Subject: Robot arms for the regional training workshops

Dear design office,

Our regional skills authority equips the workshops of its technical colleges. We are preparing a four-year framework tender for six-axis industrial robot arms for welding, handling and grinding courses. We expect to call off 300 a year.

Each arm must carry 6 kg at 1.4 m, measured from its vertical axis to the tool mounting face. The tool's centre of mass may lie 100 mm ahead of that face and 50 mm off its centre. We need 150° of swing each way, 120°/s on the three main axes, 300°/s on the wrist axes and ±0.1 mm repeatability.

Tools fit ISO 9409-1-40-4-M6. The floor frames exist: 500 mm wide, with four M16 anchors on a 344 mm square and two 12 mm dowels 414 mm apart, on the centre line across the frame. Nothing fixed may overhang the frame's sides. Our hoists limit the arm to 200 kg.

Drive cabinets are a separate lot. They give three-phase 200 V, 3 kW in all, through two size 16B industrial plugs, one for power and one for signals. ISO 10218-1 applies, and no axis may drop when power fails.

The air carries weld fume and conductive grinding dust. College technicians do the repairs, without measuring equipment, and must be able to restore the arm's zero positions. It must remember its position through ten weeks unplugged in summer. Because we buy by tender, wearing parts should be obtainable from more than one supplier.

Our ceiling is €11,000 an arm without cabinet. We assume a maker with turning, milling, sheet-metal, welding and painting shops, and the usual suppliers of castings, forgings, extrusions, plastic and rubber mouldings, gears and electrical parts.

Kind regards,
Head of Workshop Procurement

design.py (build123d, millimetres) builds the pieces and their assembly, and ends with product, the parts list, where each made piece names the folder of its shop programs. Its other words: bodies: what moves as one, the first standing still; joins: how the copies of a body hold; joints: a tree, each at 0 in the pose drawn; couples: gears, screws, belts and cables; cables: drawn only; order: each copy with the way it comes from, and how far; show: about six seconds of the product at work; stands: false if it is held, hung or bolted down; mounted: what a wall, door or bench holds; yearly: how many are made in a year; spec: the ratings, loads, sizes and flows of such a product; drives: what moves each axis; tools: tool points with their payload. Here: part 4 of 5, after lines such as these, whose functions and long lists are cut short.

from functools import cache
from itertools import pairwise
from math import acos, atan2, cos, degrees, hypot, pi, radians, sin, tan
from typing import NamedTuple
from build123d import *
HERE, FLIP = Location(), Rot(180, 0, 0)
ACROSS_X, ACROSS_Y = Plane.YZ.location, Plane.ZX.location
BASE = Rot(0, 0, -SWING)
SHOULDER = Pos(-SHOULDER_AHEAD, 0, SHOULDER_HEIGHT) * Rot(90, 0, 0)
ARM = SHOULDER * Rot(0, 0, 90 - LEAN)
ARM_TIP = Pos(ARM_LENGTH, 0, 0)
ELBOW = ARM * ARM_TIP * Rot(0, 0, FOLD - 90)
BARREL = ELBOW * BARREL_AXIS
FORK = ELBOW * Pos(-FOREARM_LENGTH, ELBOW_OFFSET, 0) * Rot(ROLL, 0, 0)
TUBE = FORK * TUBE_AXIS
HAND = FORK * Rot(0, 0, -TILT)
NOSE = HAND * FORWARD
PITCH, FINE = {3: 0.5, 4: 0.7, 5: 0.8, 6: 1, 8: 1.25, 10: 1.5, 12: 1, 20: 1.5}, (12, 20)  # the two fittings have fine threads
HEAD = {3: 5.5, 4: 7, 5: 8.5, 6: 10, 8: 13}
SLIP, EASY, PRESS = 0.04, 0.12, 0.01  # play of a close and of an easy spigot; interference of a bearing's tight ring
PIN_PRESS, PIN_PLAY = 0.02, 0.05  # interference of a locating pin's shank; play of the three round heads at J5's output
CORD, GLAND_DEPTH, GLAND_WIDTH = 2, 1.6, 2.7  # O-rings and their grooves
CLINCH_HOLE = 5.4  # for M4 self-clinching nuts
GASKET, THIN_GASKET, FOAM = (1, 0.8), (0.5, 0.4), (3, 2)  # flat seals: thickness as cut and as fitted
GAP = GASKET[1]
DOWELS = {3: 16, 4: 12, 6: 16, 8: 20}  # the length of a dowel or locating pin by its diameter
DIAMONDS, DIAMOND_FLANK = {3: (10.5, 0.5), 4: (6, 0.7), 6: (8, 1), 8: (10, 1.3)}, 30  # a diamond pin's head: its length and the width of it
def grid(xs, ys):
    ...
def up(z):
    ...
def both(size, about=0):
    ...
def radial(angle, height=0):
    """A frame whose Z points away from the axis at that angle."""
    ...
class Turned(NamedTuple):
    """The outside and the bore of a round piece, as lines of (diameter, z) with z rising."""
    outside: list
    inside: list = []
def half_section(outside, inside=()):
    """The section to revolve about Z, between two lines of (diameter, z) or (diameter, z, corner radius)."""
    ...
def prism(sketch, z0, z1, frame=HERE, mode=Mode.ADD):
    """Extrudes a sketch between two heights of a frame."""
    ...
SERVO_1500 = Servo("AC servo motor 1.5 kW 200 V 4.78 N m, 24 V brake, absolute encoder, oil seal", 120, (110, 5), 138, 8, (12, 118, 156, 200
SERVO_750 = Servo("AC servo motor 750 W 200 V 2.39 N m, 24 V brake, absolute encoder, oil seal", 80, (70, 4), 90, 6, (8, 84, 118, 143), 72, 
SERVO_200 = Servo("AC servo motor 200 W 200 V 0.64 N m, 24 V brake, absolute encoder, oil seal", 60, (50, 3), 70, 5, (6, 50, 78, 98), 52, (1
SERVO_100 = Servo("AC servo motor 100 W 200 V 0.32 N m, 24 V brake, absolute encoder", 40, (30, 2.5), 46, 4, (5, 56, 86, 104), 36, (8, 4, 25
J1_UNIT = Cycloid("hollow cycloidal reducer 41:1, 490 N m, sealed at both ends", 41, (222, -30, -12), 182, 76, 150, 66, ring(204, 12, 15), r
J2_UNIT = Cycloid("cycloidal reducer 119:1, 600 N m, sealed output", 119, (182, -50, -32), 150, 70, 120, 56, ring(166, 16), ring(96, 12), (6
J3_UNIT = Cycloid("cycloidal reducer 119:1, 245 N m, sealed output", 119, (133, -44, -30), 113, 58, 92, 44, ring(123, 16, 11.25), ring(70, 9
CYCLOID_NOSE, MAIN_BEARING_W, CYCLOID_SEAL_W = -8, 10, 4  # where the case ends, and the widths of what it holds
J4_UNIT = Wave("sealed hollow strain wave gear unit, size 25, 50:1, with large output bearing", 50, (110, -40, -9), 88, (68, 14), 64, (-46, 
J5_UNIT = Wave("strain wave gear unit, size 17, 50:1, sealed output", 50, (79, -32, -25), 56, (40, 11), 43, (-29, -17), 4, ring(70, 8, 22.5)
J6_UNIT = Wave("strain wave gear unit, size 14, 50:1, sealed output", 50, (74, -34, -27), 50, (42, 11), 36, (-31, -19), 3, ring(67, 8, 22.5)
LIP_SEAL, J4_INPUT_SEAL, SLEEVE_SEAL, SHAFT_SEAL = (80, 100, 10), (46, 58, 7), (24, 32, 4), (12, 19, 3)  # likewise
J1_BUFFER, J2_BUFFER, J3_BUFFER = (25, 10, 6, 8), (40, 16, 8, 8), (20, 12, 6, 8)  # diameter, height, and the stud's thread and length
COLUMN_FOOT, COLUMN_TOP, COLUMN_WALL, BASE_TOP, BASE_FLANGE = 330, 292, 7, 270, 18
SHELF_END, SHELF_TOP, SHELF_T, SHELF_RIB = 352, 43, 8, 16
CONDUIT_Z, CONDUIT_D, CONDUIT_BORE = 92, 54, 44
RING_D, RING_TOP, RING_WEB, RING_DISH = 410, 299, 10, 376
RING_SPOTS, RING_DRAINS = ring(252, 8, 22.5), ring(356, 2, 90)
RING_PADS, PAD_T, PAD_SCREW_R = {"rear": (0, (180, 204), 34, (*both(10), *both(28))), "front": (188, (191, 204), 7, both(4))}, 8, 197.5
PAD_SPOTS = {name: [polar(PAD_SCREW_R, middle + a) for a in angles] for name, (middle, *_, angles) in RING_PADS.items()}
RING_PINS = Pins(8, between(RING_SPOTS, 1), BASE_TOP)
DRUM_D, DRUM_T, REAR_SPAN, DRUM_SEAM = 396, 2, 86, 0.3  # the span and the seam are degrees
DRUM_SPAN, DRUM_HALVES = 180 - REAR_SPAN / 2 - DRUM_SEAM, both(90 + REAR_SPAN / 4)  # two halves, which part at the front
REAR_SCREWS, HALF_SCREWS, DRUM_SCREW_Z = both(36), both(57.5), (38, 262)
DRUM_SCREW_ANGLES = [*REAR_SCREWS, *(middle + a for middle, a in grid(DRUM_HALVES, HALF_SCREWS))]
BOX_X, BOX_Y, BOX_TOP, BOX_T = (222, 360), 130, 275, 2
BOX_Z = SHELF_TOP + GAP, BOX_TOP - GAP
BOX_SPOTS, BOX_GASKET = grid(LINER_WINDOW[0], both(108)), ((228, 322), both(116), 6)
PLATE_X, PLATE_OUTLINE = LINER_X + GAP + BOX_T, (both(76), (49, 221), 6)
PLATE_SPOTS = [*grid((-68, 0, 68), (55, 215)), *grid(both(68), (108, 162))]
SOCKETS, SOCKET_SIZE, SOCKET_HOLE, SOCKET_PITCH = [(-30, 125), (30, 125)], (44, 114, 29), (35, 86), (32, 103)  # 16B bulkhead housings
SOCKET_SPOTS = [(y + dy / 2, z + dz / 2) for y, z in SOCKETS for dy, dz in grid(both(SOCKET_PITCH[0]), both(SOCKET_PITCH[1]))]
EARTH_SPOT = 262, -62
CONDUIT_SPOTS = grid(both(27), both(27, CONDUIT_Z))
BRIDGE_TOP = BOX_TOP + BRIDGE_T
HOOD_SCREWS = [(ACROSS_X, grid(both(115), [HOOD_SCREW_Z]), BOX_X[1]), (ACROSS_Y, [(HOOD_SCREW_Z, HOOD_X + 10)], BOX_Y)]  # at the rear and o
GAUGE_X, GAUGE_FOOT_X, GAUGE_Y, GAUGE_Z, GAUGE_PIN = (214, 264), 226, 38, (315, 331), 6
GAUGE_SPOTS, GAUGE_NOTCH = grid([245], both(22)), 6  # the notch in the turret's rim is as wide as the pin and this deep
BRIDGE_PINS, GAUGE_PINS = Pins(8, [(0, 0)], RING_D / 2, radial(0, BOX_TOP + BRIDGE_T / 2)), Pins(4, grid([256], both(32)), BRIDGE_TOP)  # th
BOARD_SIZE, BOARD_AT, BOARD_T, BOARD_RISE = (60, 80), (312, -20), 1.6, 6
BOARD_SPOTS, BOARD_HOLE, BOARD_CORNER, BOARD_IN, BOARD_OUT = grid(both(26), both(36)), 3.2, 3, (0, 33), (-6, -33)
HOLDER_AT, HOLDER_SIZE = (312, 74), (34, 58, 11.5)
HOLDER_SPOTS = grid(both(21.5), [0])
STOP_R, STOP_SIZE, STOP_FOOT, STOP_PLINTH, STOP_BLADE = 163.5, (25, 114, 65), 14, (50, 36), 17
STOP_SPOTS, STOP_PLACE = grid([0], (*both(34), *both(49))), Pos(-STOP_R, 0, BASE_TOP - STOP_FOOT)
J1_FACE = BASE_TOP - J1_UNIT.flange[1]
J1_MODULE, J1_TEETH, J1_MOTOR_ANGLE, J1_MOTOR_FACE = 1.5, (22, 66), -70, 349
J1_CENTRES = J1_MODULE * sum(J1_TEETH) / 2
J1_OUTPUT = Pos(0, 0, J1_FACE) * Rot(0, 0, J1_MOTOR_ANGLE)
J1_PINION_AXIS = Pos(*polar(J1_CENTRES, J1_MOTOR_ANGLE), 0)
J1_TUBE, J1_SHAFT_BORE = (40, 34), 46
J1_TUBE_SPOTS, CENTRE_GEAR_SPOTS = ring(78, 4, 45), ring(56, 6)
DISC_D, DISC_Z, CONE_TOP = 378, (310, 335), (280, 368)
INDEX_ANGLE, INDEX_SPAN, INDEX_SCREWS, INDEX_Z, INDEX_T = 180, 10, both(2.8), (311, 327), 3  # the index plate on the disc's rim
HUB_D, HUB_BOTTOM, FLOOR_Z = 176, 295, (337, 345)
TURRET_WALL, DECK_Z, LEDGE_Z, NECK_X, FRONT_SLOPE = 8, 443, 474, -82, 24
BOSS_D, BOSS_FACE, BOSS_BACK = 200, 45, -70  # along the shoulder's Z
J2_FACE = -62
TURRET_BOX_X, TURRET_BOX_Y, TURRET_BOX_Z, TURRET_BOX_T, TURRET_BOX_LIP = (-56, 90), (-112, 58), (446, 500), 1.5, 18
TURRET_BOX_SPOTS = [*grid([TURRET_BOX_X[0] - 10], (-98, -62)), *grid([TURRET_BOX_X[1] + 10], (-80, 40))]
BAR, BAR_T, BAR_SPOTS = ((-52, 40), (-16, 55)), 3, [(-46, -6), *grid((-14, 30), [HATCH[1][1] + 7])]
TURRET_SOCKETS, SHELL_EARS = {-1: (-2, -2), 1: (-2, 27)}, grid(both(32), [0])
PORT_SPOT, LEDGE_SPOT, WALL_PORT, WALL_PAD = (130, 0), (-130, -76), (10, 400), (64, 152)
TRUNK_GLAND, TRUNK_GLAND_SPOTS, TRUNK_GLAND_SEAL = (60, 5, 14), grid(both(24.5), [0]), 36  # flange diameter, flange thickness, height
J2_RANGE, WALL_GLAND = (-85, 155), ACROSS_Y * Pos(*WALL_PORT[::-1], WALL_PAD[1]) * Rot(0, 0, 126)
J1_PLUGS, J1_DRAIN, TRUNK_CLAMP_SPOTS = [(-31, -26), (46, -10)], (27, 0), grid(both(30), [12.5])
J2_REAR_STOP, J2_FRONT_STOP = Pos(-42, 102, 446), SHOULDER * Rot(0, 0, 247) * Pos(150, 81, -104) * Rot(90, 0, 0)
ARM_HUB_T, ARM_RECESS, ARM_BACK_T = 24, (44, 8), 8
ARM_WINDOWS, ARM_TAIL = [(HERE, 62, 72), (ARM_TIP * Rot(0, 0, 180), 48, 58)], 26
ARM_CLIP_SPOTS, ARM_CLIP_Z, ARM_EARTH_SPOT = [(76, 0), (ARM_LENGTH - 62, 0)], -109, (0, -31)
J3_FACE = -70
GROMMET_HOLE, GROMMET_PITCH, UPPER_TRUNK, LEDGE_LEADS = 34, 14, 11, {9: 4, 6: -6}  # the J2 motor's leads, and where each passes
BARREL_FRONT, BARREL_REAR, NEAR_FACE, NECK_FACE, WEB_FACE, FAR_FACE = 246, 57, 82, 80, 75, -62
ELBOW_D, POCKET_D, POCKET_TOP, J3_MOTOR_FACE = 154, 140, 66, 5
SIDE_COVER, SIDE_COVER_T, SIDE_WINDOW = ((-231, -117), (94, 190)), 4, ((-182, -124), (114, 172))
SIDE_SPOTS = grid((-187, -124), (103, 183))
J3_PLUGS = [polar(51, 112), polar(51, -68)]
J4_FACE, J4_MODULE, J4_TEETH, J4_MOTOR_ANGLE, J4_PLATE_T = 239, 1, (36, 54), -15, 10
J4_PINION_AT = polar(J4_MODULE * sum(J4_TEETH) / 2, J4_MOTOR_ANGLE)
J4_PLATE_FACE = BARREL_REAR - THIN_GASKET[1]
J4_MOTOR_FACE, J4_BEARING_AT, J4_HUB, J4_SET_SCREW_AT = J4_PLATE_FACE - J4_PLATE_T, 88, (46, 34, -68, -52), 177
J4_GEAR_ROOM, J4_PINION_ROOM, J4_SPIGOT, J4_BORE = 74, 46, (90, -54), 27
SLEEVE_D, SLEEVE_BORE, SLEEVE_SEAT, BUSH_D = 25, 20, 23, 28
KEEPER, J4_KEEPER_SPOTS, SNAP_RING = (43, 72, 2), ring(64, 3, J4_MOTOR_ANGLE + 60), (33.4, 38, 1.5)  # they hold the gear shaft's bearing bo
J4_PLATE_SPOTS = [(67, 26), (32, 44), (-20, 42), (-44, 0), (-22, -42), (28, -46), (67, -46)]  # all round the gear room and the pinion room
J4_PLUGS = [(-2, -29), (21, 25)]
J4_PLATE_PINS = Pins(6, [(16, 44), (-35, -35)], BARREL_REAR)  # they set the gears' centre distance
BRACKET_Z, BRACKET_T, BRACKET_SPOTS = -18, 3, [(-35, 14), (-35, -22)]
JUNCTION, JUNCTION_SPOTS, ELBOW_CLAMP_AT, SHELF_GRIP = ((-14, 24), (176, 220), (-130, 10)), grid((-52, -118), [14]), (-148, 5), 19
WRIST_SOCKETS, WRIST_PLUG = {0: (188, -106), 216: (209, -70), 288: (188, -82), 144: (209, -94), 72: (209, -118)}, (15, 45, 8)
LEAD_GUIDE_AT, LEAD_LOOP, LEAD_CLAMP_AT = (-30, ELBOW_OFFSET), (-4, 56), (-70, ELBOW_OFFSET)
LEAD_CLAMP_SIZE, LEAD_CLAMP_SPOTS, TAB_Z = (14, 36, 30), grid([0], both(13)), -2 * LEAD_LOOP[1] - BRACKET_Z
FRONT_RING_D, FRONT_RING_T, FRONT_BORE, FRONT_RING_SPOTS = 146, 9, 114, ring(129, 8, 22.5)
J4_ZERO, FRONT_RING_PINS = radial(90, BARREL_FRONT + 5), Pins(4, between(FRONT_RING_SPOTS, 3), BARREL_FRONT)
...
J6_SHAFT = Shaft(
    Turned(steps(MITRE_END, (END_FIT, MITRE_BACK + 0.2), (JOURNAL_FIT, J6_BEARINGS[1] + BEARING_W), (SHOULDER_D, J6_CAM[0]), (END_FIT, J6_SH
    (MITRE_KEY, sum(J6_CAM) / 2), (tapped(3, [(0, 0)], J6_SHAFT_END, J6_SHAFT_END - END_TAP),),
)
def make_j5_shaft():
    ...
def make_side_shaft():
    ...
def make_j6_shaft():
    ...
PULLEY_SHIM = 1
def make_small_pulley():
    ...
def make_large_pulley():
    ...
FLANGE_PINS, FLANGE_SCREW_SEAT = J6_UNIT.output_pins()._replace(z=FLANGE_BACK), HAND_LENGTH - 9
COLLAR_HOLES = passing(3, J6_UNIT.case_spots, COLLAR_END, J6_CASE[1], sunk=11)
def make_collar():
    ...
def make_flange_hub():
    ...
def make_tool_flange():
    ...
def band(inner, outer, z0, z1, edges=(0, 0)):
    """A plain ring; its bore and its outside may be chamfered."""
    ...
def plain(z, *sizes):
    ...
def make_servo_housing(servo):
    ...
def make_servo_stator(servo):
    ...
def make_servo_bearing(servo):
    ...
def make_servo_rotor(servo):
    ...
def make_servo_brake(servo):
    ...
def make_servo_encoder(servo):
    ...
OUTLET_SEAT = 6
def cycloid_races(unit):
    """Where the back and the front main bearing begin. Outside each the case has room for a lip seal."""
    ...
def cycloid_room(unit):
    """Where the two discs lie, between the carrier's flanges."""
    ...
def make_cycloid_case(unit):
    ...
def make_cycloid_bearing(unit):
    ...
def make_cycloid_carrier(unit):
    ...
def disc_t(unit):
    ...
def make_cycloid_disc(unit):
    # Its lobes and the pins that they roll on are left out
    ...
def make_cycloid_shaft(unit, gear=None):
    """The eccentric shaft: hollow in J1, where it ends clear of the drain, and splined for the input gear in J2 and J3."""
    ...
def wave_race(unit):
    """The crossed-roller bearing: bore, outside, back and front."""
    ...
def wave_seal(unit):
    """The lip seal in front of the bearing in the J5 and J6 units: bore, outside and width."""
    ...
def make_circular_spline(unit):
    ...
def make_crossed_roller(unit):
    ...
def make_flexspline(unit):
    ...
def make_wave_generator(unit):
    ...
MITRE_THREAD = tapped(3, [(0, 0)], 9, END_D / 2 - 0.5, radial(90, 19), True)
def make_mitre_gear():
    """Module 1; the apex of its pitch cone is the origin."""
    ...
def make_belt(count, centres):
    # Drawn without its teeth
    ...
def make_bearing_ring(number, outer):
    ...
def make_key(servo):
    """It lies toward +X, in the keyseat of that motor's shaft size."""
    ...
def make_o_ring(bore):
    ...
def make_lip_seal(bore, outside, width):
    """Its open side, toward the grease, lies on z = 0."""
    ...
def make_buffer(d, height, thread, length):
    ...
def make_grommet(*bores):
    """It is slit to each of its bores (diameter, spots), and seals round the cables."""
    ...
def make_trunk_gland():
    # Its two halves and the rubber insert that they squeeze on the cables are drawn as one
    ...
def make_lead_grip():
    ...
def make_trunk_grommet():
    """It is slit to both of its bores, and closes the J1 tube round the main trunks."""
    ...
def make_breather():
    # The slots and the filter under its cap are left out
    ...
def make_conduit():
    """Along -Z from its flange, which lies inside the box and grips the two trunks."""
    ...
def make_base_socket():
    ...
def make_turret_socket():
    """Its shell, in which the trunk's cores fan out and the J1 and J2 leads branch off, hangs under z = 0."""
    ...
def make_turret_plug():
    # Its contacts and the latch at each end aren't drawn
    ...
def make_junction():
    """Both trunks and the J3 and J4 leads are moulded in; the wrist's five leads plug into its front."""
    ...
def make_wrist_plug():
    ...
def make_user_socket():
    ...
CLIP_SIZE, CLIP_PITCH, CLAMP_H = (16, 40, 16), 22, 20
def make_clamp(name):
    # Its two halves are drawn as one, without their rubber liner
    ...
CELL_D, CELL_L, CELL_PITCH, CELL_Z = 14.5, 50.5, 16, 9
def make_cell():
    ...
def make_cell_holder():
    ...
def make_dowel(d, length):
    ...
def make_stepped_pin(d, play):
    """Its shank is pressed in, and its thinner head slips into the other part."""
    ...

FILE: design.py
def make_diamond_pin(d):
    """A stepped pin whose head bears on two lands, toward +Y and -Y; along X it is relieved."""
    length, (head, land) = DOWELS[d], DIAMONDS[d]
    shank, waist = length - head, land / 2 + d / 2 * tan(radians(DIAMOND_FLANK))
    with BuildSketch() as relief:
        Circle(d)
        Polygon((waist, 0), (land / 2, d / 2), (-land / 2, d / 2), (-waist, 0), (-land / 2, -d / 2), (land / 2, -d / 2), align=None, mode=Mode.SUBTRACT)
    with BuildPart() as pin:
        add(make_stepped_pin(d, SLIP))
        prism(relief.sketch, shank, length, mode=Mode.SUBTRACT)
    return pin.part


# Washers and spacers: what they are sold as, bore, outside and thickness.
WASHERS = {
    "Gear washer M5": ("hardened shaft-end washer", 5.5, 22, 4), "Gear washer M8": ("hardened shaft-end washer", 9, 28, 4), "Cam washer": ("shaft-end washer", 3.2, 12, 2),
    "Arm washer": ("ISO7089 M8", 8.4, 16, 1.6), "Pulley shim": ("shim ring DIN 988", 8.1, 12, PULLEY_SHIM), "Earth washer": ("serrated lock washer DIN 6798 A", 4.3, 8, 0.5),
    "Sealing washer": ("bonded seal, steel and NBR", 8.7, 13, 1), "Carrier washer": ("hardened washer, 45 HRC, for class 12.9 cap screws", 8.4, 13, 1.2),
    **{
        name: ("hardened and ground bearing spacer", JOURNAL + 0.1, SHAFT_SEAL[0], second - first - BEARING_W)
        for name, (first, second) in (("Short spacer", J5_BEARINGS), ("Long spacer", SIDE_BEARINGS), ("J6 spacer", J6_BEARINGS))
    },
}


@cache
def make_washer(name):
    _, bore, outside, thickness = WASHERS[name]
    return band(bore, outside, 0, thickness, (0, 0.3 * name.endswith("spacer")))


def make_snap_ring():
    bore, outside, thickness = SNAP_RING
    return plate(sector((bore / 2, outside / 2), both(170)), 0, thickness)


def make_clinch_nut():
    return turned(Turned(plain(-0.9, (CLINCH_HOLE, 0), (7.9, 2)), plain(-0.9, (4, 2))))


# ---------------------------------------------------------------- screws

KEY_SIZE = {"ISO4762": {3: 2.5, 4: 3, 5: 4, 6: 5, 8: 6}, "ISO7380": {3: 2, 4: 2.5, 5: 3}, "ISO10642": {4: 2.5}, "ISO4026": {3: 1.5, 5: 2.5, 6: 3, 8: 4}}


def socket(across, top, depth):
    with BuildSketch() as hexagon:
        RegularPolygon(across / 2, 6, major_radius=False)
    prism(hexagon.sketch, top - depth, top, mode=Mode.SUBTRACT)


@cache
def make_screw(standard, m, length):
    shank = [(m - 0.8 * PITCH[m], -length), (m, -length + 0.4 * PITCH[m])]
    head = {
        "ISO4762": [(m, 0), (HEAD[m], 0), (HEAD[m], 0.9 * m), (HEAD[m] - 0.2 * m, m)],
        "ISO7380": [(m, 0), (1.9 * m, 0), (1.9 * m, 0.1 * m), (1.6 * m, 0.33 * m), (0.95 * m, 0.55 * m)],
        "ISO10642": [(m, -0.62 * m), (2.24 * m, 0)],
        "ISO4026": [(m, 0)],
    }[standard]
    with BuildPart() as screw:
        revolve(half_section(shank + head), Axis.Z)
        socket(KEY_SIZE[standard][m], head[-1][1], 0.45 * m)
    return screw.part


# ================================================================ where things stand


def half_tooth(count):
    return Rot(0, 0, 180 / count)


BACKWARD = Rot(0, 180, 0)
FAR = FORK * FLIP  # the wrist's far side, seen as the near one
J1_CASE = BASE * up(J1_FACE)
J2_CASE, J2_OUTPUT = SHOULDER * up(J2_FACE) * FLIP, ARM * up(J2_FACE) * FLIP
J3_CASE, J3_OUTPUT = ELBOW * up(J3_FACE) * FLIP, ARM * ARM_TIP * up(J3_FACE) * FLIP
J4_INPUT = BARREL * Rot(0, 0, J4_MOTOR_ANGLE)
J5_CASE, J5_OUTPUT = FORK * up(J5_FACE) * FLIP, HAND * up(J5_FACE) * FLIP
J6_OUTPUT = NOSE * up(J6_FACE)
SIDE_INPUT = HAND * FLIP * half_tooth(MITRE_TEETH)
MOTORS = {
    1: (SERVO_750, J1_PINION_AXIS * up(J1_MOTOR_FACE) * Rot(0, 0, 90)),
    2: (SERVO_1500, SHOULDER * up(BOSS_FACE) * Rot(0, 0, 180)),
    3: (SERVO_750, ELBOW * up(J3_MOTOR_FACE)),
    4: (SERVO_200, ELBOW * J4_PINION_AXIS * up(J4_MOTOR_FACE) * BACKWARD),
    5: (SERVO_100, FORK * Pos(J5_MOTOR_X, 0, FORK_SIDE) * BACKWARD),
    6: (SERVO_100, FAR * Pos(J6_MOTOR_X, 0, FORK_SIDE) * BACKWARD),
}
DRIVE_PULLEYS = [FORK * Pos(J5_MOTOR_X, 0, 0), FAR * Pos(J6_MOTOR_X, 0, 0)]
ROTORS = {
    1: J1_OUTPUT * Pos(J1_CENTRES, 0, J1_MOTOR_FACE - J1_FACE) * half_tooth(J1_TEETH[0]),
    2: SHOULDER * up(BOSS_FACE),
    3: MOTORS[3][1],
    4: J4_INPUT * Pos(hypot(*J4_PINION_AT), 0, J4_MOTOR_FACE) * FLIP * half_tooth(J4_TEETH[0]),
    5: DRIVE_PULLEYS[0] * up(FORK_SIDE) * FLIP,
    6: DRIVE_PULLEYS[1] * up(FORK_SIDE) * FLIP,
}
STOP_BLOCK = BASE * STOP_PLACE
STOP_FACES = [STOP_BLOCK * Rot(0, 0, a) * ACROSS_Y * Pos(STOP_BUFFER_Z, 0, STOP_BLADE / 2) for a in (0, 180)]
BOARD, HOLDER = BASE * Pos(*BOARD_AT, BRIDGE_TOP + BOARD_RISE), BASE * Pos(*HOLDER_AT, BRIDGE_TOP)
SOCKET_PLACES = [BASE * ACROSS_X * Pos(y, z, PLATE_X) for y, z in SOCKETS]
CLIPS = [ARM * Pos(x, y, ARM_CLIP_Z) * FLIP for x, y in ARM_CLIP_SPOTS]
ARM_COVERS = [ARM * frame for frame, _, _ in ARM_WINDOWS]
ARM_PORTS = [cover * up(ARM_COVER_Z[0]) * FLIP for cover in ARM_COVERS]
EARTH_LUGS = [BASE * Pos(*EARTH_SPOT, SHELF_TOP), ARM * Pos(*ARM_EARTH_SPOT, J2_FACE - ARM_HUB_T) * FLIP]
BRACKET_SHELF = ELBOW * ACROSS_Y * up(JUNCTION[1][0])
ELBOW_CLAMP, LEAD_GUIDE, LEAD_CLAMP = BRACKET_SHELF * Pos(*ELBOW_CLAMP_AT, 0), ELBOW * Pos(*LEAD_GUIDE_AT, BRACKET_Z), ELBOW * Pos(*LEAD_CLAMP_AT, TAB_Z) * BACKWARD
WRIST_PLUGS = [ELBOW * ACROSS_X * Pos(*spot, JUNCTION[0][0]) * FLIP for spot in WRIST_SOCKETS.values()]  # two for power, then three for signals
TURRET_PLUGS = {side: Pos(*spot, TURRET_BOX_Z[0]) for side, spot in TURRET_SOCKETS.items()}
WRIST_COVERS, LIDS, THROAT_PLACE = [side * up(GAP) for side in (FORK, FAR)], [side * ACROSS_Y * up(GAP) for side in (FORK, FAR)], FORK * ACROSS_X * up(-FOAM[1])
SHAFT_SEALS = [side * up(bearings[0] + BEARING_W + 1) for side, bearings in ((FORK, J5_BEARINGS), (FAR, SIDE_BEARINGS))]
WRIST_SEALS = [FORK * up(CHEEK_SEAL_AT), FORK * up(FORK_SIDE - GLAND_DEPTH / 2), FAR * up(CHEEK_SEAL_AT), NOSE * up(J6_CASE[0] + GLAND_DEPTH / 2)]
TRUNK_GLANDS, LEDGE_GROMMET = [WALL_GLAND, *ARM_PORTS], Pos(*LEDGE_SPOT, LEDGE_Z - 2)
GEAR_SEATS = {axis: ROTORS[axis] * up(-MOTORS[axis][0].shaft[2] - 0.5) * FLIP for axis in (1, 2, 3, 4)}


def on_motors(servo, piece, z=0):
    return [frame * up(z) * piece for size, frame in MOTORS.values() if size is servo]


def motor_bearings(servo):
    piece = make_servo_bearing(servo)
    return [frame * up(z) * piece for size, frame in MOTORS.values() if size is servo for z in (1, servo.ends[1])]


def oil_seals(servo):
    return on_motors(servo, make_lip_seal(*servo.oil_seal()), -servo.pilot[1])


def on_rotors(servo, piece, z=0):
    return [ROTORS[axis] * up(z) * piece for axis, (size, _) in MOTORS.items() if size is servo]


def stacked(frame, piece, heights):
    return [frame * up(z) * piece for z in heights]


def main_bearings(unit, frame):
    return stacked(frame, make_cycloid_bearing(unit), cycloid_races(unit)[::-1])


def cycloid_seals(unit, frame):
    """One closes the output end. The J1 unit's back lies open in the base, so it has a second one there."""
    seal, (back, front) = make_lip_seal(unit.carrier, unit.carrier + 10, CYCLOID_SEAL_W), cycloid_races(unit)
    places = [up(front + MAIN_BEARING_W), *[up(back) * FLIP] * (unit is J1_UNIT)]
    return [frame * place * seal for place in places]


def discs(unit, frame):
    return stacked(frame, make_cycloid_disc(unit), (cycloid_room(unit)[0], cycloid_room(unit)[1] - disc_t(unit)))


def output_seal(unit, frame):
    return frame * up(wave_race(unit)[3]) * make_lip_seal(*wave_seal(unit))


def wrist_bearings(piece):
    return [*stacked(FORK, piece, J5_BEARINGS), *stacked(FAR, piece, SIDE_BEARINGS), *stacked(NOSE, piece, J6_BEARINGS)]


def heads(body, frame, spots, z, way=1):
    """One set of screws: its body, and where each head bears. The heads are toward +Z of the frame, or with way -1 toward -Z."""
    return body, [frame * Pos(x, y, z) * (HERE if way > 0 else FLIP) for x, y in spots]


def motor_heads(body, axis):
    servo, frame = MOTORS[axis]
    return heads(body, frame, servo.spots(), servo.ends[0])


def over(washer):
    """The sets of screws that bear on washers of that name."""
    return [(body, [place * up(WASHERS[washer][3]) for place in places]) for body, places in SEATED[washer]]


MIDDLE = [(0, 0)]
CAP, BUTTON, SUNK, GRUB = "ISO4762", "ISO7380", "ISO10642", "ISO4026"
SEATED = {  # where the washers under screws lie
    "Earth washer": [  # on the two earth lugs, and where the coated boxes are earthed by their screws
        *(heads(body, lug, MIDDLE, 1) for body, lug in zip(("base", "lower arm"), EARTH_LUGS)),
        heads("base", BASE, BOX_SPOTS, BOX_Z[0] + BOX_T), heads("base", BASE * ACROSS_X, PLATE_SPOTS, PLATE_X),
        heads("turret", HERE, TURRET_BOX_SPOTS, TURRET_BOX_FOOT + TURRET_BOX_T),
    ],
    "Carrier washer": [heads("turret", J1_OUTPUT, J1_UNIT.carrier_spots, -J1_UNIT.length + 10, -1)],
    "Sealing washer": [heads("turret", J1_OUTPUT, [J1_DRAIN], J1_DRAIN_HOLE.mouth, -1)],
    "Gear washer M5": [heads(f"J{axis} rotor", GEAR_SEATS[axis], MIDDLE, 0) for axis in (1, 3, 4)],
    "Gear washer M8": [heads("J2 rotor", GEAR_SEATS[2], MIDDLE, 0)],
    "Arm washer": [heads("lower arm", ARM * frame, unit.carrier_spots, face - ARM_HUB_T, -1) for unit, frame, face in ARM_HUBS],
    "Cam washer": [heads("J5 input", FORK, MIDDLE, J5_CAM[0], -1), heads("J6 input", NOSE, MIDDLE, J6_CAM[1])],
}
NUT_SHEETS = [
    ("Connector box-1", BASE, BOX_NUTS), ("Box liner-1", BASE, LINER_NUTS), ("Connector plate-1", BASE * ACROSS_X, PLATE_NUTS),
    ("Arm cover-1", ARM_COVERS[0], ARM_COVER_NUTS), ("Small arm cover-1", ARM_COVERS[1], ARM_COVER_NUTS), *(("Elbow bracket-1", ELBOW, holes) for holes in BRACKET_NUTS),
]
CLINCH_NUTS = [(sheet, [frame * place for place in holes.places()]) for sheet, frame, holes in NUT_SHEETS]
# Each kind of screw: standard, thread, length, and its sets. Cap screws are of class 12.9.
# All go in with medium thread locker, and the grease plugs and those that end in a grease room with thread sealant; neither is listed as a join
SCREWS = {
    "J1 case screw": (CAP, 8, 35, [heads("base", J1_CASE, J1_UNIT.case_spots, J1_UNIT.flange[2])]),
    "Ring screw": (CAP, 8, 25, [heads("base", BASE, RING_SPOTS, BASE_TOP + RING_WEB)]),
    "Stop screw": (CAP, 8, 25, [heads("base", STOP_BLOCK, STOP_SPOTS, 0, -1)]),
    "Pad screw": (SUNK, 4, 16, [heads("base", BASE, sum(PAD_SPOTS.values(), []), RING_TOP + PAD_T)]),
    "Drum screw": (BUTTON, 4, 10, [heads("base", BASE * radial(a), grid([0], DRUM_SCREW_Z), DRUM_D / 2) for a in DRUM_SCREW_ANGLES]),
    "Box screw": (CAP, 4, 10, over("Earth washer")[2:4]),
    "Earth screw": (CAP, 4, 8, over("Earth washer")[:2]),
    "Socket screw": (CAP, 4, 8, [heads("base", BASE * ACROSS_X, CONDUIT_SPOTS, BOX_X[0] + BOX_T + 3), heads("base", BASE * ACROSS_X, SOCKET_SPOTS, PLATE_X + 4)]),
    "Bridge screw": (CAP, 4, 12, [heads("base", BASE, BOX_SPOTS, BOX_Z[1] - BOX_T, -1)]),
    "Gauge screw": (CAP, 6, 30, [heads("base", BASE, GAUGE_SPOTS, GAUGE_Z[0])]),
    "Board screw": (CAP, 3, 14, [heads("base", BOARD, BOARD_SPOTS, BOARD_T)]),
    "Holder screw": (CAP, 3, 8, [heads("base", HOLDER, HOLDER_SPOTS, 2)]),
    "Hood screw": (BUTTON, 4, 10, [heads("base", BASE * frame, spots, face) for frame, spots, face in HOOD_SCREWS]),
    "J1 carrier screw": (CAP, 8, 80, over("Carrier washer")),  # at 30 kN each the face holds 2,070 N m by friction
    "Drain plug": (CAP, 8, 8, over("Sealing washer")),
    "Cable tube screw": (CAP, 4, 12, [heads("turret", J1_OUTPUT, J1_TUBE_SPOTS, CABLE_TUBE_HOLES.mouth, -1)]),
    "Centre gear screw": (CAP, 5, 25, [heads("J1 input", J1_OUTPUT, CENTRE_GEAR_SPOTS, 19)]),
    "Motor screw M6": (CAP, 6, 16, [motor_heads("turret", 1), motor_heads("elbow", 3)]),
    "Gear screw M5": (CAP, 5, 12, over("Gear washer M5")),
    "Gear screw M8": (CAP, 8, 16, over("Gear washer M8")),
    "Gland screw": (CAP, 4, 12, [heads(body, gland, TRUNK_GLAND_SPOTS, TRUNK_GLAND[1]) for body, gland in zip(("turret", "lower arm", "lower arm"), TRUNK_GLANDS)]),
    "Index screw": (BUTTON, 4, 10, [heads("turret", frame, MIDDLE, DISC_D / 2 + INDEX_T) for frame in INDEX_FRAMES]),
    "Bar screw": (BUTTON, 4, 10, [heads("turret", HERE, BAR_SPOTS, TURRET_BOX_Z[0] + BAR_T)]),
    "Shell screw": (CAP, 3, 8, [heads("turret", HERE, SHELL_SPOTS, TURRET_BOX_Z[0] + BAR_T)]),
    "Turret box screw": (BUTTON, 4, 10, over("Earth washer")[4:]),
    "Trunk clamp screw": (CAP, 5, 30, [heads("turret", HERE, TRUNK_CLAMP_SPOTS, FLOOR_Z[1] + CLAMP_H)]),
    "J2 case screw": (CAP, 8, 60, [heads("turret", SHOULDER, J2_UNIT.case_spots, BOSS_FACE - 11)]),
    "Motor screw M8": (CAP, 8, 25, [motor_heads("turret", 2)]),
    "Arm screw": (CAP, 8, 40, over("Arm washer")),
    "Clip screw": (CAP, 5, 25, [heads("lower arm", ARM, ARM_CLIP_SPOTS, ARM_CLIP_Z - CLIP_SIZE[2], -1)]),
    "Arm cover screw": (BUTTON, 5, 12, [heads("lower arm", cover, arm_spots(k), ARM_COVER_Z[0], -1) for k, cover in enumerate(ARM_COVERS)]),
    "J3 case screw": (CAP, 5, 25, [heads("elbow", J3_CASE, J3_UNIT.case_spots, J3_UNIT.flange[2])]),
    "J4 case screw": (CAP, 4, 40, [heads("elbow", BARREL, J4_UNIT.case_spots, J4_FACE + J4_UNIT.flange[2])]),
    "Keeper screw": (BUTTON, 3, 8, [heads("elbow", BARREL, J4_KEEPER_SPOTS, J4_BEARING_AT - KEEPER[2], -1)]),
    "J4 set screw": (GRUB, 5, 6, [heads("J4 input", J4_INPUT * radial(0, J4_SET_SCREW_AT), MIDDLE, J4_FLAT[0] + 6)]),
    "J4 plate screw": (CAP, 5, 16, [heads("elbow", BARREL, J4_PLATE_SPOTS, J4_MOTOR_FACE + 5.5, -1)]),
    "Motor screw M5": (CAP, 5, 14, [motor_heads("elbow", 4)]),
    "Bracket screw": (CAP, 5, 12, [heads("elbow", BARREL, BRACKET_SPOTS, J4_MOTOR_FACE - BRACKET_T, -1)]),
    "Junction screw": (CAP, 4, 25, [heads("elbow", BRACKET_SHELF, JUNCTION_SPOTS, SHELF_GRIP), heads("elbow", ELBOW_CLAMP, MIDDLE, CLIP_SIZE[2])]),
    "Lead clamp screw": (CAP, 4, 25, [heads("elbow", LEAD_CLAMP, LEAD_CLAMP_SPOTS, SHELF_GRIP)]),

    "Lead guide screw": (BUTTON, 4, 10, [heads("elbow", LEAD_GUIDE, LEAD_CLAMP_SPOTS, -BRACKET_T, -1)]),
    "Front ring screw": (CAP, 5, 12, [heads("elbow", BARREL, FRONT_RING_SPOTS, FRONT_RING_END - 5.5)]),
    "Side cover screw": (SUNK, 4, 12, [heads("elbow", ELBOW, SIDE_SPOTS, NEAR_FACE + GAP + SIDE_COVER_T)]),
    "Tube screw": (CAP, 5, 20, [heads("forearm", TUBE, J4_UNIT.output_spots, TUBE_FLOOR)]),
    "Post stud": (GRUB, 6, 16, [heads("forearm", TUBE * POST_AXIS, MIDDLE, TUBE_BORE / 2 + 16.5)]),
    "Fork screw": (CAP, 6, 35, [heads("forearm", FORK * ACROSS_X, FORK_SPOTS, BAY_X[1], -1)]),
    "Throat screw": (BUTTON, 4, 12, [heads("forearm", THROAT_PLACE, THROAT_SPOTS, THROAT - THROAT_T, -1)]),
    "J5 case screw": (CAP, 4, 18, [heads("forearm", FORK, J5_UNIT.case_spots, CAP_FACE)]),
    "Trunnion screw": (CAP, 4, 14, [heads("forearm", FAR, J5_UNIT.case_spots, FORK_SIDE)]),
    "Motor screw M4": (CAP, 4, 10, [motor_heads("forearm", axis) for axis in (5, 6)]),
    "Motor plate screw": (CAP, 4, 12, [heads("forearm", frame, MOTOR_PLATE_SPOTS, FORK_SIDE + MOTOR_PLATE_T) for frame in DRIVE_PULLEYS]),
    "Pulley screw": (BUTTON, 3, 8, [heads(body, frame, MIDDLE, PULLEY_Z[1] + RIM_T) for body, frame in zip(("J5 rotor", "J6 rotor", "J6 side shaft", "J5 input"), (*DRIVE_PULLEYS, FAR, FORK))]),
    "Cam screw": (BUTTON, 3, 8, over("Cam washer")),
    "Lid screw": (SUNK, 4, 16, [heads("forearm", lid, LID_SPOTS, LID_FACE + LID_T) for lid in LIDS]),
    "Wrist cover screw": (CAP, 4, 30, [heads("forearm", cover, COVER_SPOTS, COVER_TOP - COVER_HOLES.head[1]) for cover in WRIST_COVERS]),
    "J5 output screw": (CAP, 4, 16, [heads("hand", HAND, J5_UNIT.output_spots, J5_FACE - HAND_WALL, -1)]),
    "Mitre set screw": (GRUB, 3, 4, [heads(body, frame * MITRE_THREAD.frame, MIDDLE, END_D / 2 + 4) for body, frame in (("J6 side shaft", SIDE_INPUT), ("J6 input", NOSE))]),
    "Collar screw": (CAP, 3, 25, [heads("hand", NOSE, J6_UNIT.case_spots, COLLAR_END - COLLAR_HOLES.head[1])]),
    "Flange screw": (CAP, 3, 40, [heads("flange", NOSE, J6_UNIT.output_spots, FLANGE_SCREW_SEAT)]),
    "Grease plug": (GRUB, 8, 8, [
        heads("turret", HERE, J1_PLUGS, FLOOR_Z[1]), *[heads("turret", frame, MIDDLE, BOSS_D / 2 - 2) for frame in J2_PLUG_FRAMES],
        heads("elbow", ELBOW, J3_PLUGS, J3_MOTOR_FACE), *[heads("hand", HAND * frame, MIDDLE, HAND_R - 1) for frame in HAND_PLUG_FRAMES],
        *[heads("lower arm", carrier, MIDDLE, 8 - OUTLET_SEAT) for carrier in (J2_OUTPUT, J3_OUTPUT)], heads("elbow", BARREL, J4_PLUGS, J4_MOTOR_FACE, -1),
    ]),
}
# Every joint from base to flange is clocked by dowels: its pins, their frame, the copy they are pressed into, and the side they go in from.
DOWELLED = {
    "J1 case": (J1_UNIT.case_pins(), J1_CASE, "Base-1", 1), "J1 output": (J1_UNIT.output_pins(), J1_OUTPUT, "J1 reducer carrier-1", 1),
    "J2 case": (J2_UNIT.case_pins(), J2_CASE, "J2 reducer case-1", -1), "J2 output": (J2_UNIT.output_pins(), J2_OUTPUT, "J2 reducer carrier-1", 1),
    "J3 case": (J3_UNIT.case_pins(), J3_CASE, "J3 reducer case-1", -1), "J3 output": (J3_UNIT.output_pins(), J3_OUTPUT, "J3 reducer carrier-1", 1),
    "J4 case": (J4_UNIT.case_pins(), BARREL * up(J4_FACE), "J4 circular spline-1", -1), "J4 output": (J4_UNIT.output_pins(), TUBE * up(J4_FACE), "Forearm tube-1", -1),
    "J5 case": (J5_UNIT.case_pins(), J5_CASE, "Wrist fork-1", -1), "J5 output": (J5_UNIT.output_pins(), J5_OUTPUT, "J5 flexspline-1", 1),
    "J6 case": (J6_UNIT.case_pins(), J6_OUTPUT, "Tilting housing-1", 1), "J6 output": (J6_UNIT.output_pins(), J6_OUTPUT, "J6 flexspline-1", 1),
    "ring": (RING_PINS, BASE, "Base-1", 1), "bridge": (BRIDGE_PINS, BASE, "Top ring-1", 1), "gauge": (GAUGE_PINS, BASE, "Bridge-1", 1),
    "front ring": (FRONT_RING_PINS, BARREL, "Elbow housing-1", 1), "J4 plate": (J4_PLATE_PINS, BARREL, "Elbow housing-1", -1), "fork": (FORK_PINS, TUBE, "Forearm tube-1", 1), "flange": (FLANGE_PINS, NOSE, "Flange hub-1", 1),
}
# These pins are round. All others are diamond pins, pressed in with their relief toward the spigot or the dowel that centres the joint
ROUND_PINS = {"J5 output": ["Stepped pin"] * 3, **{joint: ["Dowel"] for joint in ("bridge", "gauge", "J4 plate", "ring", "fork", "flange")}}


def joint_pins(joint):
    """The piece and the place of each of its pins."""
    (pins, frame, _, side), kinds = DOWELLED[joint], ROUND_PINS.get(joint, [])
    places = pins.places(frame, side, pins.spots[0] if kinds else (0, 0))
    return [(f"{kind} {pins.d}", place) for kind, place in zip([*kinds, "Diamond pin"], places)]


PINS = [(joint, name, place) for joint in DOWELLED for name, place in joint_pins(joint)]


def dowels(d):
    dowel = make_dowel(d, DOWELS[d])
    return [place * dowel for _, name, place in PINS if name == f"Dowel {d}"]


def stepped_pins(d):
    pin = make_stepped_pin(d, PIN_PLAY)
    return [place * pin for _, name, place in PINS if name == f"Stepped pin {d}"]


def diamond_pins(d):
    pin = make_diamond_pin(d)
    return [place * pin for _, name, place in PINS if name == f"Diamond pin {d}"]


def screws(name):
    standard, m, length, sets = SCREWS[name]
    return [place * make_screw(standard, m, length) for _, places in sets for place in places]


def washers(name):
    return [place * make_washer(name) for _, places in SEATED[name] for place in places]


if __name__ == "__main__":
    j1_buffer, j2_buffer, buffer = make_buffer(*J1_BUFFER), make_buffer(*J2_BUFFER), make_buffer(*J3_BUFFER)
    trunk_gland, gland_seal, turret_socket, turret_plug, wrist_plug = make_trunk_gland(), make_o_ring(TRUNK_GLAND_SEAL), make_turret_socket(), make_turret_plug(), make_wrist_plug()
    input_gear_750, small_key = make_input_gear(), make_key(SERVO_100)
    earth_lug, shaft_seal, wrist_seal, wrist_gasket, lid_gasket = band(4.3, 9, 0, 1), make_lip_seal(*SHAFT_SEAL), make_o_ring(WRIST_SEAL), make_wrist_gasket(), make_lid_gasket()
    small_pulley, pulley_rim, mitre_gear = make_small_pulley(), make_pulley_rim(), make_mitre_gear()
    base_socket, cell, spacer, cable_clip = make_base_socket(), make_cell(), band(3.2, 6, -BOARD_RISE, 0), make_clamp("Cable clip")
    wrist_cover, motor_plate, drum_cover, clinch_nut = make_wrist_cover(), make_motor_plate(), make_drum_cover(), make_clinch_nut()
    assembly = Compound(children=[
        BASE * make_base(),  # Base-1
        BASE * make_top_ring(),  # Top ring-1
        *[BASE * Rot(0, 0, middle) * drum_cover for middle in DRUM_HALVES],  # Drum cover
        BASE * make_rear_cover(),  # Rear cover-1
        BASE * make_rear_pad(),  # Rear pad-1
        BASE * make_front_pad(),  # Front pad-1
        STOP_BLOCK * make_stop_block(),  # Stop block-1
        *[place * j1_buffer for place in STOP_FACES],  # J1 buffer
        *[place * j2_buffer for place in (J2_REAR_STOP, J2_FRONT_STOP)],  # J2 buffer
        *[ARM * place * buffer for place in (ARM_STOP, HORN_STOP)],  # Buffer
        BASE * make_connector_box(),  # Connector box-1
        BASE * make_box_liner(),  # Box liner-1
        *stacked(BASE, make_box_gasket(), (SHELF_TOP, BOX_Z[1])),  # Box gasket
        BASE * ACROSS_X * make_connector_plate(),  # Connector plate-1
        BASE * ACROSS_X * make_plate_gasket(),  # Plate gasket-1
        *[place * clinch_nut for _, places in CLINCH_NUTS for place in places],  # Clinch nut
        SOCKET_PLACES[0] * base_socket,  # Base socket-1
        SOCKET_PLACES[1] * base_socket,  # Signal socket-1
        *[place * earth_lug for place in EARTH_LUGS],  # Earth lug
        BASE * radial(0, CONDUIT_Z) * up(BOX_X[0] + BOX_T) * make_conduit(),  # Conduit-1
        BASE * make_bridge(),  # Bridge-1
        BASE * make_hood(),  # Hood-1
        BASE * make_hood_frame(),  # Hood frame-1
        BASE * make_hood_gasket(),  # Hood gasket-1
        BASE * make_zero_gauge(),  # Zero gauge-1
        BASE * GAUGE_PIN_AT * up(GAUGE_X[0] + 12 - 30) * make_dowel(GAUGE_PIN, 30),  # Gauge pin-1
        BOARD * make_battery_board(),  # Battery board-1
        *[BOARD * Pos(x, y, 0) * spacer for x, y in BOARD_SPOTS],  # Board spacer
        HOLDER * make_cell_holder(),  # Cell holder-1
        *[HOLDER * Pos(x, 0, CELL_Z) * UPRIGHT * cell for x in both(CELL_PITCH / 2)],  # Cell

        J1_CASE * make_cycloid_case(J1_UNIT),  # J1 reducer case-1
        *main_bearings(J1_UNIT, J1_CASE),  # J1 main bearing
        *cycloid_seals(J1_UNIT, J1_CASE),  # J1 reducer seal
        J1_OUTPUT * make_cycloid_carrier(J1_UNIT),  # J1 reducer carrier-1
        *discs(J1_UNIT, J1_OUTPUT),  # J1 cycloid disc
        J1_OUTPUT * make_cycloid_shaft(J1_UNIT),  # J1 eccentric shaft-1
        J1_OUTPUT * make_centre_gear(),  # Centre gear-1
        J1_OUTPUT * make_cable_tube(),  # Cable tube-1
        J1_OUTPUT * up(CABLE_TUBE_SEAL) * make_o_ring(J1_TUBE[0] - 3),  # Cable tube seal-1
        J1_OUTPUT * up(GLAND_DEPTH / 2 - J1_UNIT.length) * make_o_ring(J1_UNIT.shaft),  # Tube flange seal-1
        J1_OUTPUT * up(-GLAND_DEPTH / 2) * make_o_ring(J1_UNIT.seal()),  # J1 carrier seal-1
        HERE * make_turret(),  # Turret-1
        HERE * make_index_plate(),  # Index plate-1
        HERE * make_turret_box(),  # Turret box-1
        HERE * make_turret_gasket(),  # Turret gasket-1
        HERE * make_connector_bar(),  # Connector bar-1
        TURRET_PLUGS[-1] * turret_socket,  # Turret power socket-1
        TURRET_PLUGS[-1] * turret_plug,  # Turret power plug-1
        TURRET_PLUGS[1] * turret_socket,  # Turret signal socket-1
        TURRET_PLUGS[1] * turret_plug,  # Turret signal plug-1
        up(FLOOR_Z[1]) * make_clamp("Trunk clamp"),  # Trunk clamp-1
        HERE * make_trunk_grommet(),  # Trunk grommet-1
        Pos(*PORT_SPOT, DECK_Z + 5) * make_breather(),  # Breather-1
        *[place * trunk_gland for place in TRUNK_GLANDS],  # Trunk gland
        *[place * up(GLAND_DEPTH / 2) * gland_seal for place in TRUNK_GLANDS],  # Gland seal
        LEDGE_GROMMET * make_grommet(*[(d, [(x, 0)]) for d, x in LEDGE_LEADS.items()]),  # Ledge grommet-1

        *on_motors(SERVO_1500, make_servo_housing(SERVO_1500)),  # Motor 1500 housing
        *on_motors(SERVO_1500, make_servo_stator(SERVO_1500)),  # Motor 1500 stator
        *on_motors(SERVO_1500, make_servo_brake(SERVO_1500)),  # Motor 1500 brake
        *on_motors(SERVO_1500, make_servo_encoder(SERVO_1500)),  # Motor 1500 encoder
        *motor_bearings(SERVO_1500),  # Motor 1500 bearing
        *oil_seals(SERVO_1500),  # Motor 1500 oil seal
        *on_rotors(SERVO_1500, make_servo_rotor(SERVO_1500)),  # Motor 1500 rotor
        *on_rotors(SERVO_1500, make_key(SERVO_1500), SERVO_1500.key_at()),  # Key 6x40
        *on_motors(SERVO_1500, make_o_ring(SERVO_1500.pilot[0]), -GLAND_DEPTH / 2),  # Motor 1500 seal
        *on_motors(SERVO_750, make_servo_housing(SERVO_750)),  # Motor 750 housing
        *on_motors(SERVO_750, make_servo_stator(SERVO_750)),  # Motor 750 stator
        *on_motors(SERVO_750, make_servo_brake(SERVO_750)),  # Motor 750 brake
        *on_motors(SERVO_750, make_servo_encoder(SERVO_750)),  # Motor 750 encoder
        *motor_bearings(SERVO_750),  # Motor 750 bearing
        *oil_seals(SERVO_750),  # Motor 750 oil seal
        *on_rotors(SERVO_750, make_servo_rotor(SERVO_750)),  # Motor 750 rotor
        *on_rotors(SERVO_750, make_key(SERVO_750), SERVO_750.key_at()),  # Key 5x25
        *on_motors(SERVO_750, make_o_ring(SERVO_750.pilot[0]), -GLAND_DEPTH / 2),  # Motor 750 seal
        *on_motors(SERVO_200, make_servo_housing(SERVO_200)),  # Motor 200 housing
        *on_motors(SERVO_200, make_servo_stator(SERVO_200)),  # Motor 200 stator
        *on_motors(SERVO_200, make_servo_brake(SERVO_200)),  # Motor 200 brake
        *on_motors(SERVO_200, make_servo_encoder(SERVO_200)),  # Motor 200 encoder
        *motor_bearings(SERVO_200),  # Motor 200 bearing
        *oil_seals(SERVO_200),  # Motor 200 oil seal
        *on_rotors(SERVO_200, make_servo_rotor(SERVO_200)),  # Motor 200 rotor
        *on_rotors(SERVO_200, make_key(SERVO_200), SERVO_200.key_at()),  # Key 5x20
        *on_motors(SERVO_200, make_o_ring(SERVO_200.pilot[0]), -GLAND_DEPTH / 2),  # Motor 200 seal
        *on_motors(SERVO_100, make_servo_housing(SERVO_100)),  # Motor 100 housing
        *on_motors(SERVO_100, make_servo_stator(SERVO_100)),  # Motor 100 stator
        *on_motors(SERVO_100, make_servo_brake(SERVO_100)),  # Motor 100 brake
        *on_motors(SERVO_100, make_servo_encoder(SERVO_100)),  # Motor 100 encoder
        *motor_bearings(SERVO_100),  # Motor 100 bearing
        *on_rotors(SERVO_100, make_servo_rotor(SERVO_100)),  # Motor 100 rotor
        *on_rotors(SERVO_100, small_key, SERVO_100.key_at()),  # Key 3x8
        *on_rotors(SERVO_750, input_gear_750),  # Input gear
        ROTORS[2] * make_j2_input_gear(),  # J2 input gear-1
        ROTORS[4] * make_j4_pinion(),  # J4 pinion-1

        J2_CASE * make_cycloid_case(J2_UNIT),  # J2 reducer case-1
        *main_bearings(J2_UNIT, J2_CASE),  # J2 main bearing
        *cycloid_seals(J2_UNIT, J2_CASE),  # J2 reducer seal
        J2_OUTPUT * make_cycloid_carrier(J2_UNIT),  # J2 reducer carrier-1
        *discs(J2_UNIT, J2_OUTPUT),  # J2 cycloid disc
        J2_CASE * make_cycloid_shaft(J2_UNIT, J2_INPUT_GEAR),  # J2 eccentric shaft-1
        J2_CASE * up(J2_UNIT.flange[1] - 6) * make_o_ring(J2_UNIT.body - 3),  # J2 case seal-1
        J2_OUTPUT * up(-GLAND_DEPTH / 2) * make_o_ring(J2_UNIT.seal()),  # J2 carrier seal-1
        ARM * make_lower_arm(),  # Lower arm-1
        ARM_COVERS[0] * make_arm_cover(),  # Arm cover-1
        ARM_COVERS[0] * make_arm_gasket(),  # Arm gasket-1
        ARM_COVERS[1] * make_small_arm_cover(),  # Small arm cover-1
        ARM_COVERS[1] * make_small_arm_gasket(),  # Small arm gasket-1
        *[place * cable_clip for place in CLIPS],  # Cable clip

        J3_CASE * make_cycloid_case(J3_UNIT),  # J3 reducer case-1
        *main_bearings(J3_UNIT, J3_CASE),  # J3 main bearing
        *cycloid_seals(J3_UNIT, J3_CASE),  # J3 reducer seal
        J3_OUTPUT * make_cycloid_carrier(J3_UNIT),  # J3 reducer carrier-1
        *discs(J3_UNIT, J3_OUTPUT),  # J3 cycloid disc
        J3_CASE * make_cycloid_shaft(J3_UNIT, INPUT_GEAR),  # J3 eccentric shaft-1
        J3_CASE * up(J3_UNIT.flange[1] - 6) * make_o_ring(J3_UNIT.body - 3),  # J3 case seal-1
        J3_OUTPUT * up(-GLAND_DEPTH / 2) * make_o_ring(J3_UNIT.seal()),  # J3 carrier seal-1
        ELBOW * make_elbow_housing(),  # Elbow housing-1
        ELBOW * up(GAP) * make_side_cover(),  # Side cover-1
        ELBOW * make_side_gasket(),  # Side gasket-1
        ELBOW * make_elbow_bracket(),  # Elbow bracket-1
        ELBOW * make_junction(),  # Elbow connector-1
        *[place * wrist_plug for place in WRIST_PLUGS[:2]],  # Wrist power plug
        *[place * wrist_plug for place in WRIST_PLUGS[2:]],  # Wrist signal plug
        ELBOW_CLAMP * make_clamp("Elbow clamp"),  # Elbow clamp-1
        LEAD_CLAMP * make_clamp("Lead clamp"),  # Lead clamp-1
        LEAD_GUIDE * make_clamp("Lead guide"),  # Lead guide-1

        BARREL * make_j4_plate(),  # J4 motor plate-1
        BARREL * make_j4_gasket(),  # J4 gasket-1
        BARREL * make_keeper_ring(),  # Keeper ring-1
        J4_INPUT * make_j4_gear_shaft(),  # J4 gear shaft-1
        J4_INPUT * up(SNAP_RING_AT) * make_snap_ring(),  # Snap ring-1
        BARREL * band(SLEEVE_SEAL[0] + 0.15, BUSH_D + 0.05, J4_MOTOR_FACE, SLEEVE_SEAL_AT, (0.5, 0.5)),  # Sleeve bush-1
        BARREL * up(J4_PLATE_FACE) * FLIP * make_lip_seal(*SLEEVE_SEAL),  # Sleeve seal-1
        BARREL * up(J4_BEARING_AT) * make_bearing_ring(6807, True),  # Bearing 6807 outer ring-1
        BARREL * up(J4_BEARING_AT) * make_bearing_ring(6807, False),  # Bearing 6807 inner ring-1
        BARREL * up(J4_FACE) * make_circular_spline(J4_UNIT),  # J4 circular spline-1
        BARREL * up(J4_FACE) * make_crossed_roller(J4_UNIT),  # J4 crossed roller bearing-1
        BARREL * up(J4_FACE + J4_SPIGOT[1] + J4_INPUT_SEAL[2]) * FLIP * make_lip_seal(*J4_INPUT_SEAL),  # J4 input seal-1
        TUBE * up(J4_FACE) * make_flexspline(J4_UNIT),  # J4 flexspline-1
        J4_INPUT * up(J4_FACE) * make_wave_generator(J4_UNIT),  # J4 wave generator-1
        BARREL * make_front_ring(),  # Front ring-1
        BARREL * up(LIP_SEAL_AT) * make_lip_seal(*LIP_SEAL),  # Lip seal-1
        TUBE * make_forearm_tube(),  # Forearm tube-1
        TUBE * make_cable_sleeve(),  # Cable sleeve-1
        TUBE * make_lead_grip(),  # Lead grip-1
        TUBE * POST_AXIS * make_post(),  # Post-1

        FORK * make_wrist_fork(),  # Wrist fork-1
        *[place * wrist_cover for place in WRIST_COVERS],  # Wrist cover
        *[side * wrist_gasket for side in (FORK, FAR)],  # Wrist gasket
        LIDS[0] * make_top_lid(),  # Top lid-1
        LIDS[1] * make_bottom_lid(),  # Bottom lid-1
        *[side * ACROSS_Y * lid_gasket for side in (FORK, FAR)],  # Lid gasket
        LIDS[0] * Pos(0, USER_SOCKET_X, LID_FACE + LID_T) * make_user_socket(),  # User socket-1
        THROAT_PLACE * make_throat_cover(),  # Throat cover-1
        FORK * ACROSS_X * make_throat_gasket(),  # Throat gasket-1
        *[place * motor_plate for place in DRIVE_PULLEYS],  # Motor plate
        *[place * small_pulley for place in (*DRIVE_PULLEYS, SIDE_INPUT)],  # Small pulley
        FORK * make_large_pulley(),  # Large pulley-1
        *[place * pulley_rim for place in (*DRIVE_PULLEYS, FAR, FORK)],  # Pulley rim
        FORK * make_belt(LARGE_PULLEY, J5_MOTOR_X),  # J5 belt-1
        FAR * make_belt(SMALL_PULLEY, J6_MOTOR_X),  # J6 belt-1
        FORK * make_j5_cap(),  # J5 bearing cap-1
        FORK * make_j5_shaft(),  # J5 shaft-1
        FORK * up(J5_BEARINGS[0] + BEARING_W) * make_washer("Short spacer"),  # Short spacer-1
        FORK * up(J5_BOSS) * make_washer("Pulley shim"),  # Pulley shim-1
        FAR * make_trunnion(),  # Trunnion-1
        SIDE_INPUT * make_side_shaft(),  # Side shaft-1
        FAR * up(SIDE_BEARINGS[0] + BEARING_W) * make_washer("Long spacer"),  # Long spacer-1
        NOSE * make_j6_cartridge(),  # J6 cartridge-1
        NOSE * make_j6_shaft(),  # J6 shaft-1
        NOSE * up(J6_BEARINGS[0] + BEARING_W) * make_washer("J6 spacer"),  # J6 spacer-1
        *[place * shaft_seal for place in SHAFT_SEALS],  # Shaft seal
        *[place * wrist_seal for place in WRIST_SEALS],  # Wrist seal

        J5_OUTPUT * up(-GLAND_DEPTH / 2) * make_o_ring(J5_OUTPUT_SEAL),  # J5 output seal-1
        NOSE * up(CARTRIDGE_SEAL_AT) * make_o_ring(CARTRIDGE_D - 3),  # Cartridge seal-1
        *[frame * up(z) * small_key for frame, shaft in ((FORK, J5_SHAFT), (SIDE_INPUT, SIDE_SHAFT), (NOSE, J6_SHAFT)) for z in shaft.keys],  # Key 3x8
        *wrist_bearings(make_bearing_ring(6900, True)),  # Bearing 6900 outer ring
        *wrist_bearings(make_bearing_ring(6900, False)),  # Bearing 6900 inner ring
        *[frame * mitre_gear for frame in (SIDE_INPUT, NOSE)],  # Mitre gear
        J5_CASE * make_circular_spline(J5_UNIT),  # J5 circular spline-1
        J5_CASE * make_crossed_roller(J5_UNIT),  # J5 crossed roller bearing-1
        output_seal(J5_UNIT, J5_CASE),  # J5 reducer seal-1
        J5_OUTPUT * make_flexspline(J5_UNIT),  # J5 flexspline-1
        J5_CASE * make_wave_generator(J5_UNIT),  # J5 wave generator-1

        HAND * make_tilting_housing(),  # Tilting housing-1
        HAND * up(HAND_BEARING[0]) * make_bearing_ring(6806, True),  # Bearing 6806 outer ring-1
        HAND * up(HAND_BEARING[0]) * make_bearing_ring(6806, False),  # Bearing 6806 inner ring-1
        J6_OUTPUT * make_circular_spline(J6_UNIT),  # J6 circular spline-1
        J6_OUTPUT * make_crossed_roller(J6_UNIT),  # J6 crossed roller bearing-1
        output_seal(J6_UNIT, J6_OUTPUT),  # J6 reducer seal-1
        J6_OUTPUT * make_flexspline(J6_UNIT),  # J6 flexspline-1
        J6_OUTPUT * make_wave_generator(J6_UNIT),  # J6 wave generator-1
        NOSE * make_collar(),  # Collar-1
        NOSE * make_flange_hub(),  # Flange hub-1
        NOSE * make_tool_flange(),  # Tool flange-1

        *dowels(8),  # Dowel 8
        *dowels(6),  # Dowel 6
        *dowels(4),  # Dowel 4
        *dowels(3),  # Dowel 3
        *stepped_pins(4),  # Stepped pin 4
        *diamond_pins(8),  # Diamond pin 8
        *diamond_pins(6),  # Diamond pin 6
        *diamond_pins(4),  # Diamond pin 4
        *diamond_pins(3),  # Diamond pin 3
        *washers("Earth washer"),  # Earth washer
        *washers("Carrier washer"),  # Carrier washer
        *washers("Sealing washer"),  # Sealing washer
        *washers("Gear washer M5"),  # Gear washer M5
        *washers("Gear washer M8"),  # Gear washer M8
        *washers("Arm washer"),  # Arm washer
        *washers("Cam washer"),  # Cam washer
        *screws("J1 case screw"),  # J1 case screw
        *screws("Ring screw"),  # Ring screw
        *screws("Stop screw"),  # Stop screw
        *screws("Pad screw"),  # Pad screw
        *screws("Drum screw"),  # Drum screw
        *screws("Box screw"),  # Box screw
        *screws("Earth screw"),  # Earth screw
        *screws("Socket screw"),  # Socket screw
        *screws("Bridge screw"),  # Bridge screw
        *screws("Gauge screw"),  # Gauge screw
        *screws("Board screw"),  # Board screw
        *screws("Holder screw"),  # Holder screw
        *screws("Hood screw"),  # Hood screw
        *screws("J1 carrier screw"),  # J1 carrier screw
        *screws("Drain plug"),  # Drain plug
        *screws("Cable tube screw"),  # Cable tube screw
        *screws("Centre gear screw"),  # Centre gear screw
        *screws("Motor screw M6"),  # Motor screw M6
        *screws("Gear screw M5"),  # Gear screw M5
        *screws("Gear screw M8"),  # Gear screw M8
        *screws("Index screw"),  # Index screw
        *screws("Gland screw"),  # Gland screw
        *screws("Shell screw"),  # Shell screw
        *screws("Bar screw"),  # Bar screw
        *screws("Turret box screw"),  # Turret box screw
        *screws("Trunk clamp screw"),  # Trunk clamp screw
        *screws("J2 case screw"),  # J2 case screw
        *screws("Motor screw M8"),  # Motor screw M8
        *screws("Arm screw"),  # Arm screw
        *screws("Clip screw"),  # Clip screw
        *screws("Arm cover screw"),  # Arm cover screw
        *screws("J3 case screw"),  # J3 case screw
        *screws("J4 case screw"),  # J4 case screw
        *screws("Keeper screw"),  # Keeper screw
        *screws("J4 set screw"),  # J4 set screw
        *screws("J4 plate screw"),  # J4 plate screw
        *screws("Motor screw M5"),  # Motor screw M5
        *screws("Bracket screw"),  # Bracket screw
        *screws("Junction screw"),  # Junction screw
        *screws("Lead clamp screw"),  # Lead clamp screw
        *screws("Lead guide screw"),  # Lead guide screw
        *screws("Front ring screw"),  # Front ring screw
        *screws("Side cover screw"),  # Side cover screw
        *screws("Tube screw"),  # Tube screw
        *screws("Post stud"),  # Post stud
        *screws("Fork screw"),  # Fork screw
        *screws("Throat screw"),  # Throat screw
        *screws("J5 case screw"),  # J5 case screw
        *screws("Trunnion screw"),  # Trunnion screw
        *screws("Motor screw M4"),  # Motor screw M4
        *screws("Motor plate screw"),  # Motor plate screw
        *screws("Pulley screw"),  # Pulley screw
        *screws("Cam screw"),  # Cam screw
        *screws("Lid screw"),  # Lid screw
        *screws("Wrist cover screw"),  # Wrist cover screw
        *screws("J5 output screw"),  # J5 output screw
        *screws("Mitre set screw"),  # Mitre set screw
        *screws("Collar screw"),  # Collar screw
        *screws("Flange screw"),  # Flange screw
        *screws("Grease plug"),  # Grease plug
    ])

# ================================================================ the product


def point(frame, *xyz):
    return [round(c, 2) for c in (frame * Pos(*xyz or (0, 0, 0))).position]


def way(frame, *xyz):
    return [round(c, 6) for c in ((frame * Pos(*xyz or (0, 0, 1))).position - frame.position).normalized()]


def some(name, *numbers):
    return [f"{name}-{n}" for n in numbers or (1,)]


def first(*names):
    return [f"{name}-1" for name in names]


def threads(*holes):
    """The tapped holes of a bought unit."""
    return [{"male": False, "d": h.d, "pitch": PITCH[h.d], "from": point(p), "to": point(p, 0, 0, -abs(h.end - h.mouth))} for h in holes if h.kind == "tapped" for p in h.places()]


def stud(d, length):
    return [{"male": True, "d": d, "pitch": PITCH[d], "from": [0, 0, 0], "to": [0, 0, -length]}]


GREY, CHARCOAL, BLACK, BLACKENED = "#585858 paint", "#1c1c1c paint", "#0e0e0e paint", "blackened steel"
IRON, CAST_ALU, ALU, ALU_SHEET, SHEET = "cast iron", "aluminium A356", "aluminium 6061-T6", "aluminium 5052-H32", "steel DC01"
GEAR_STEEL, C45, MILD = "case-hardening steel 16MnCr5", "steel C45", "mild steel S235"
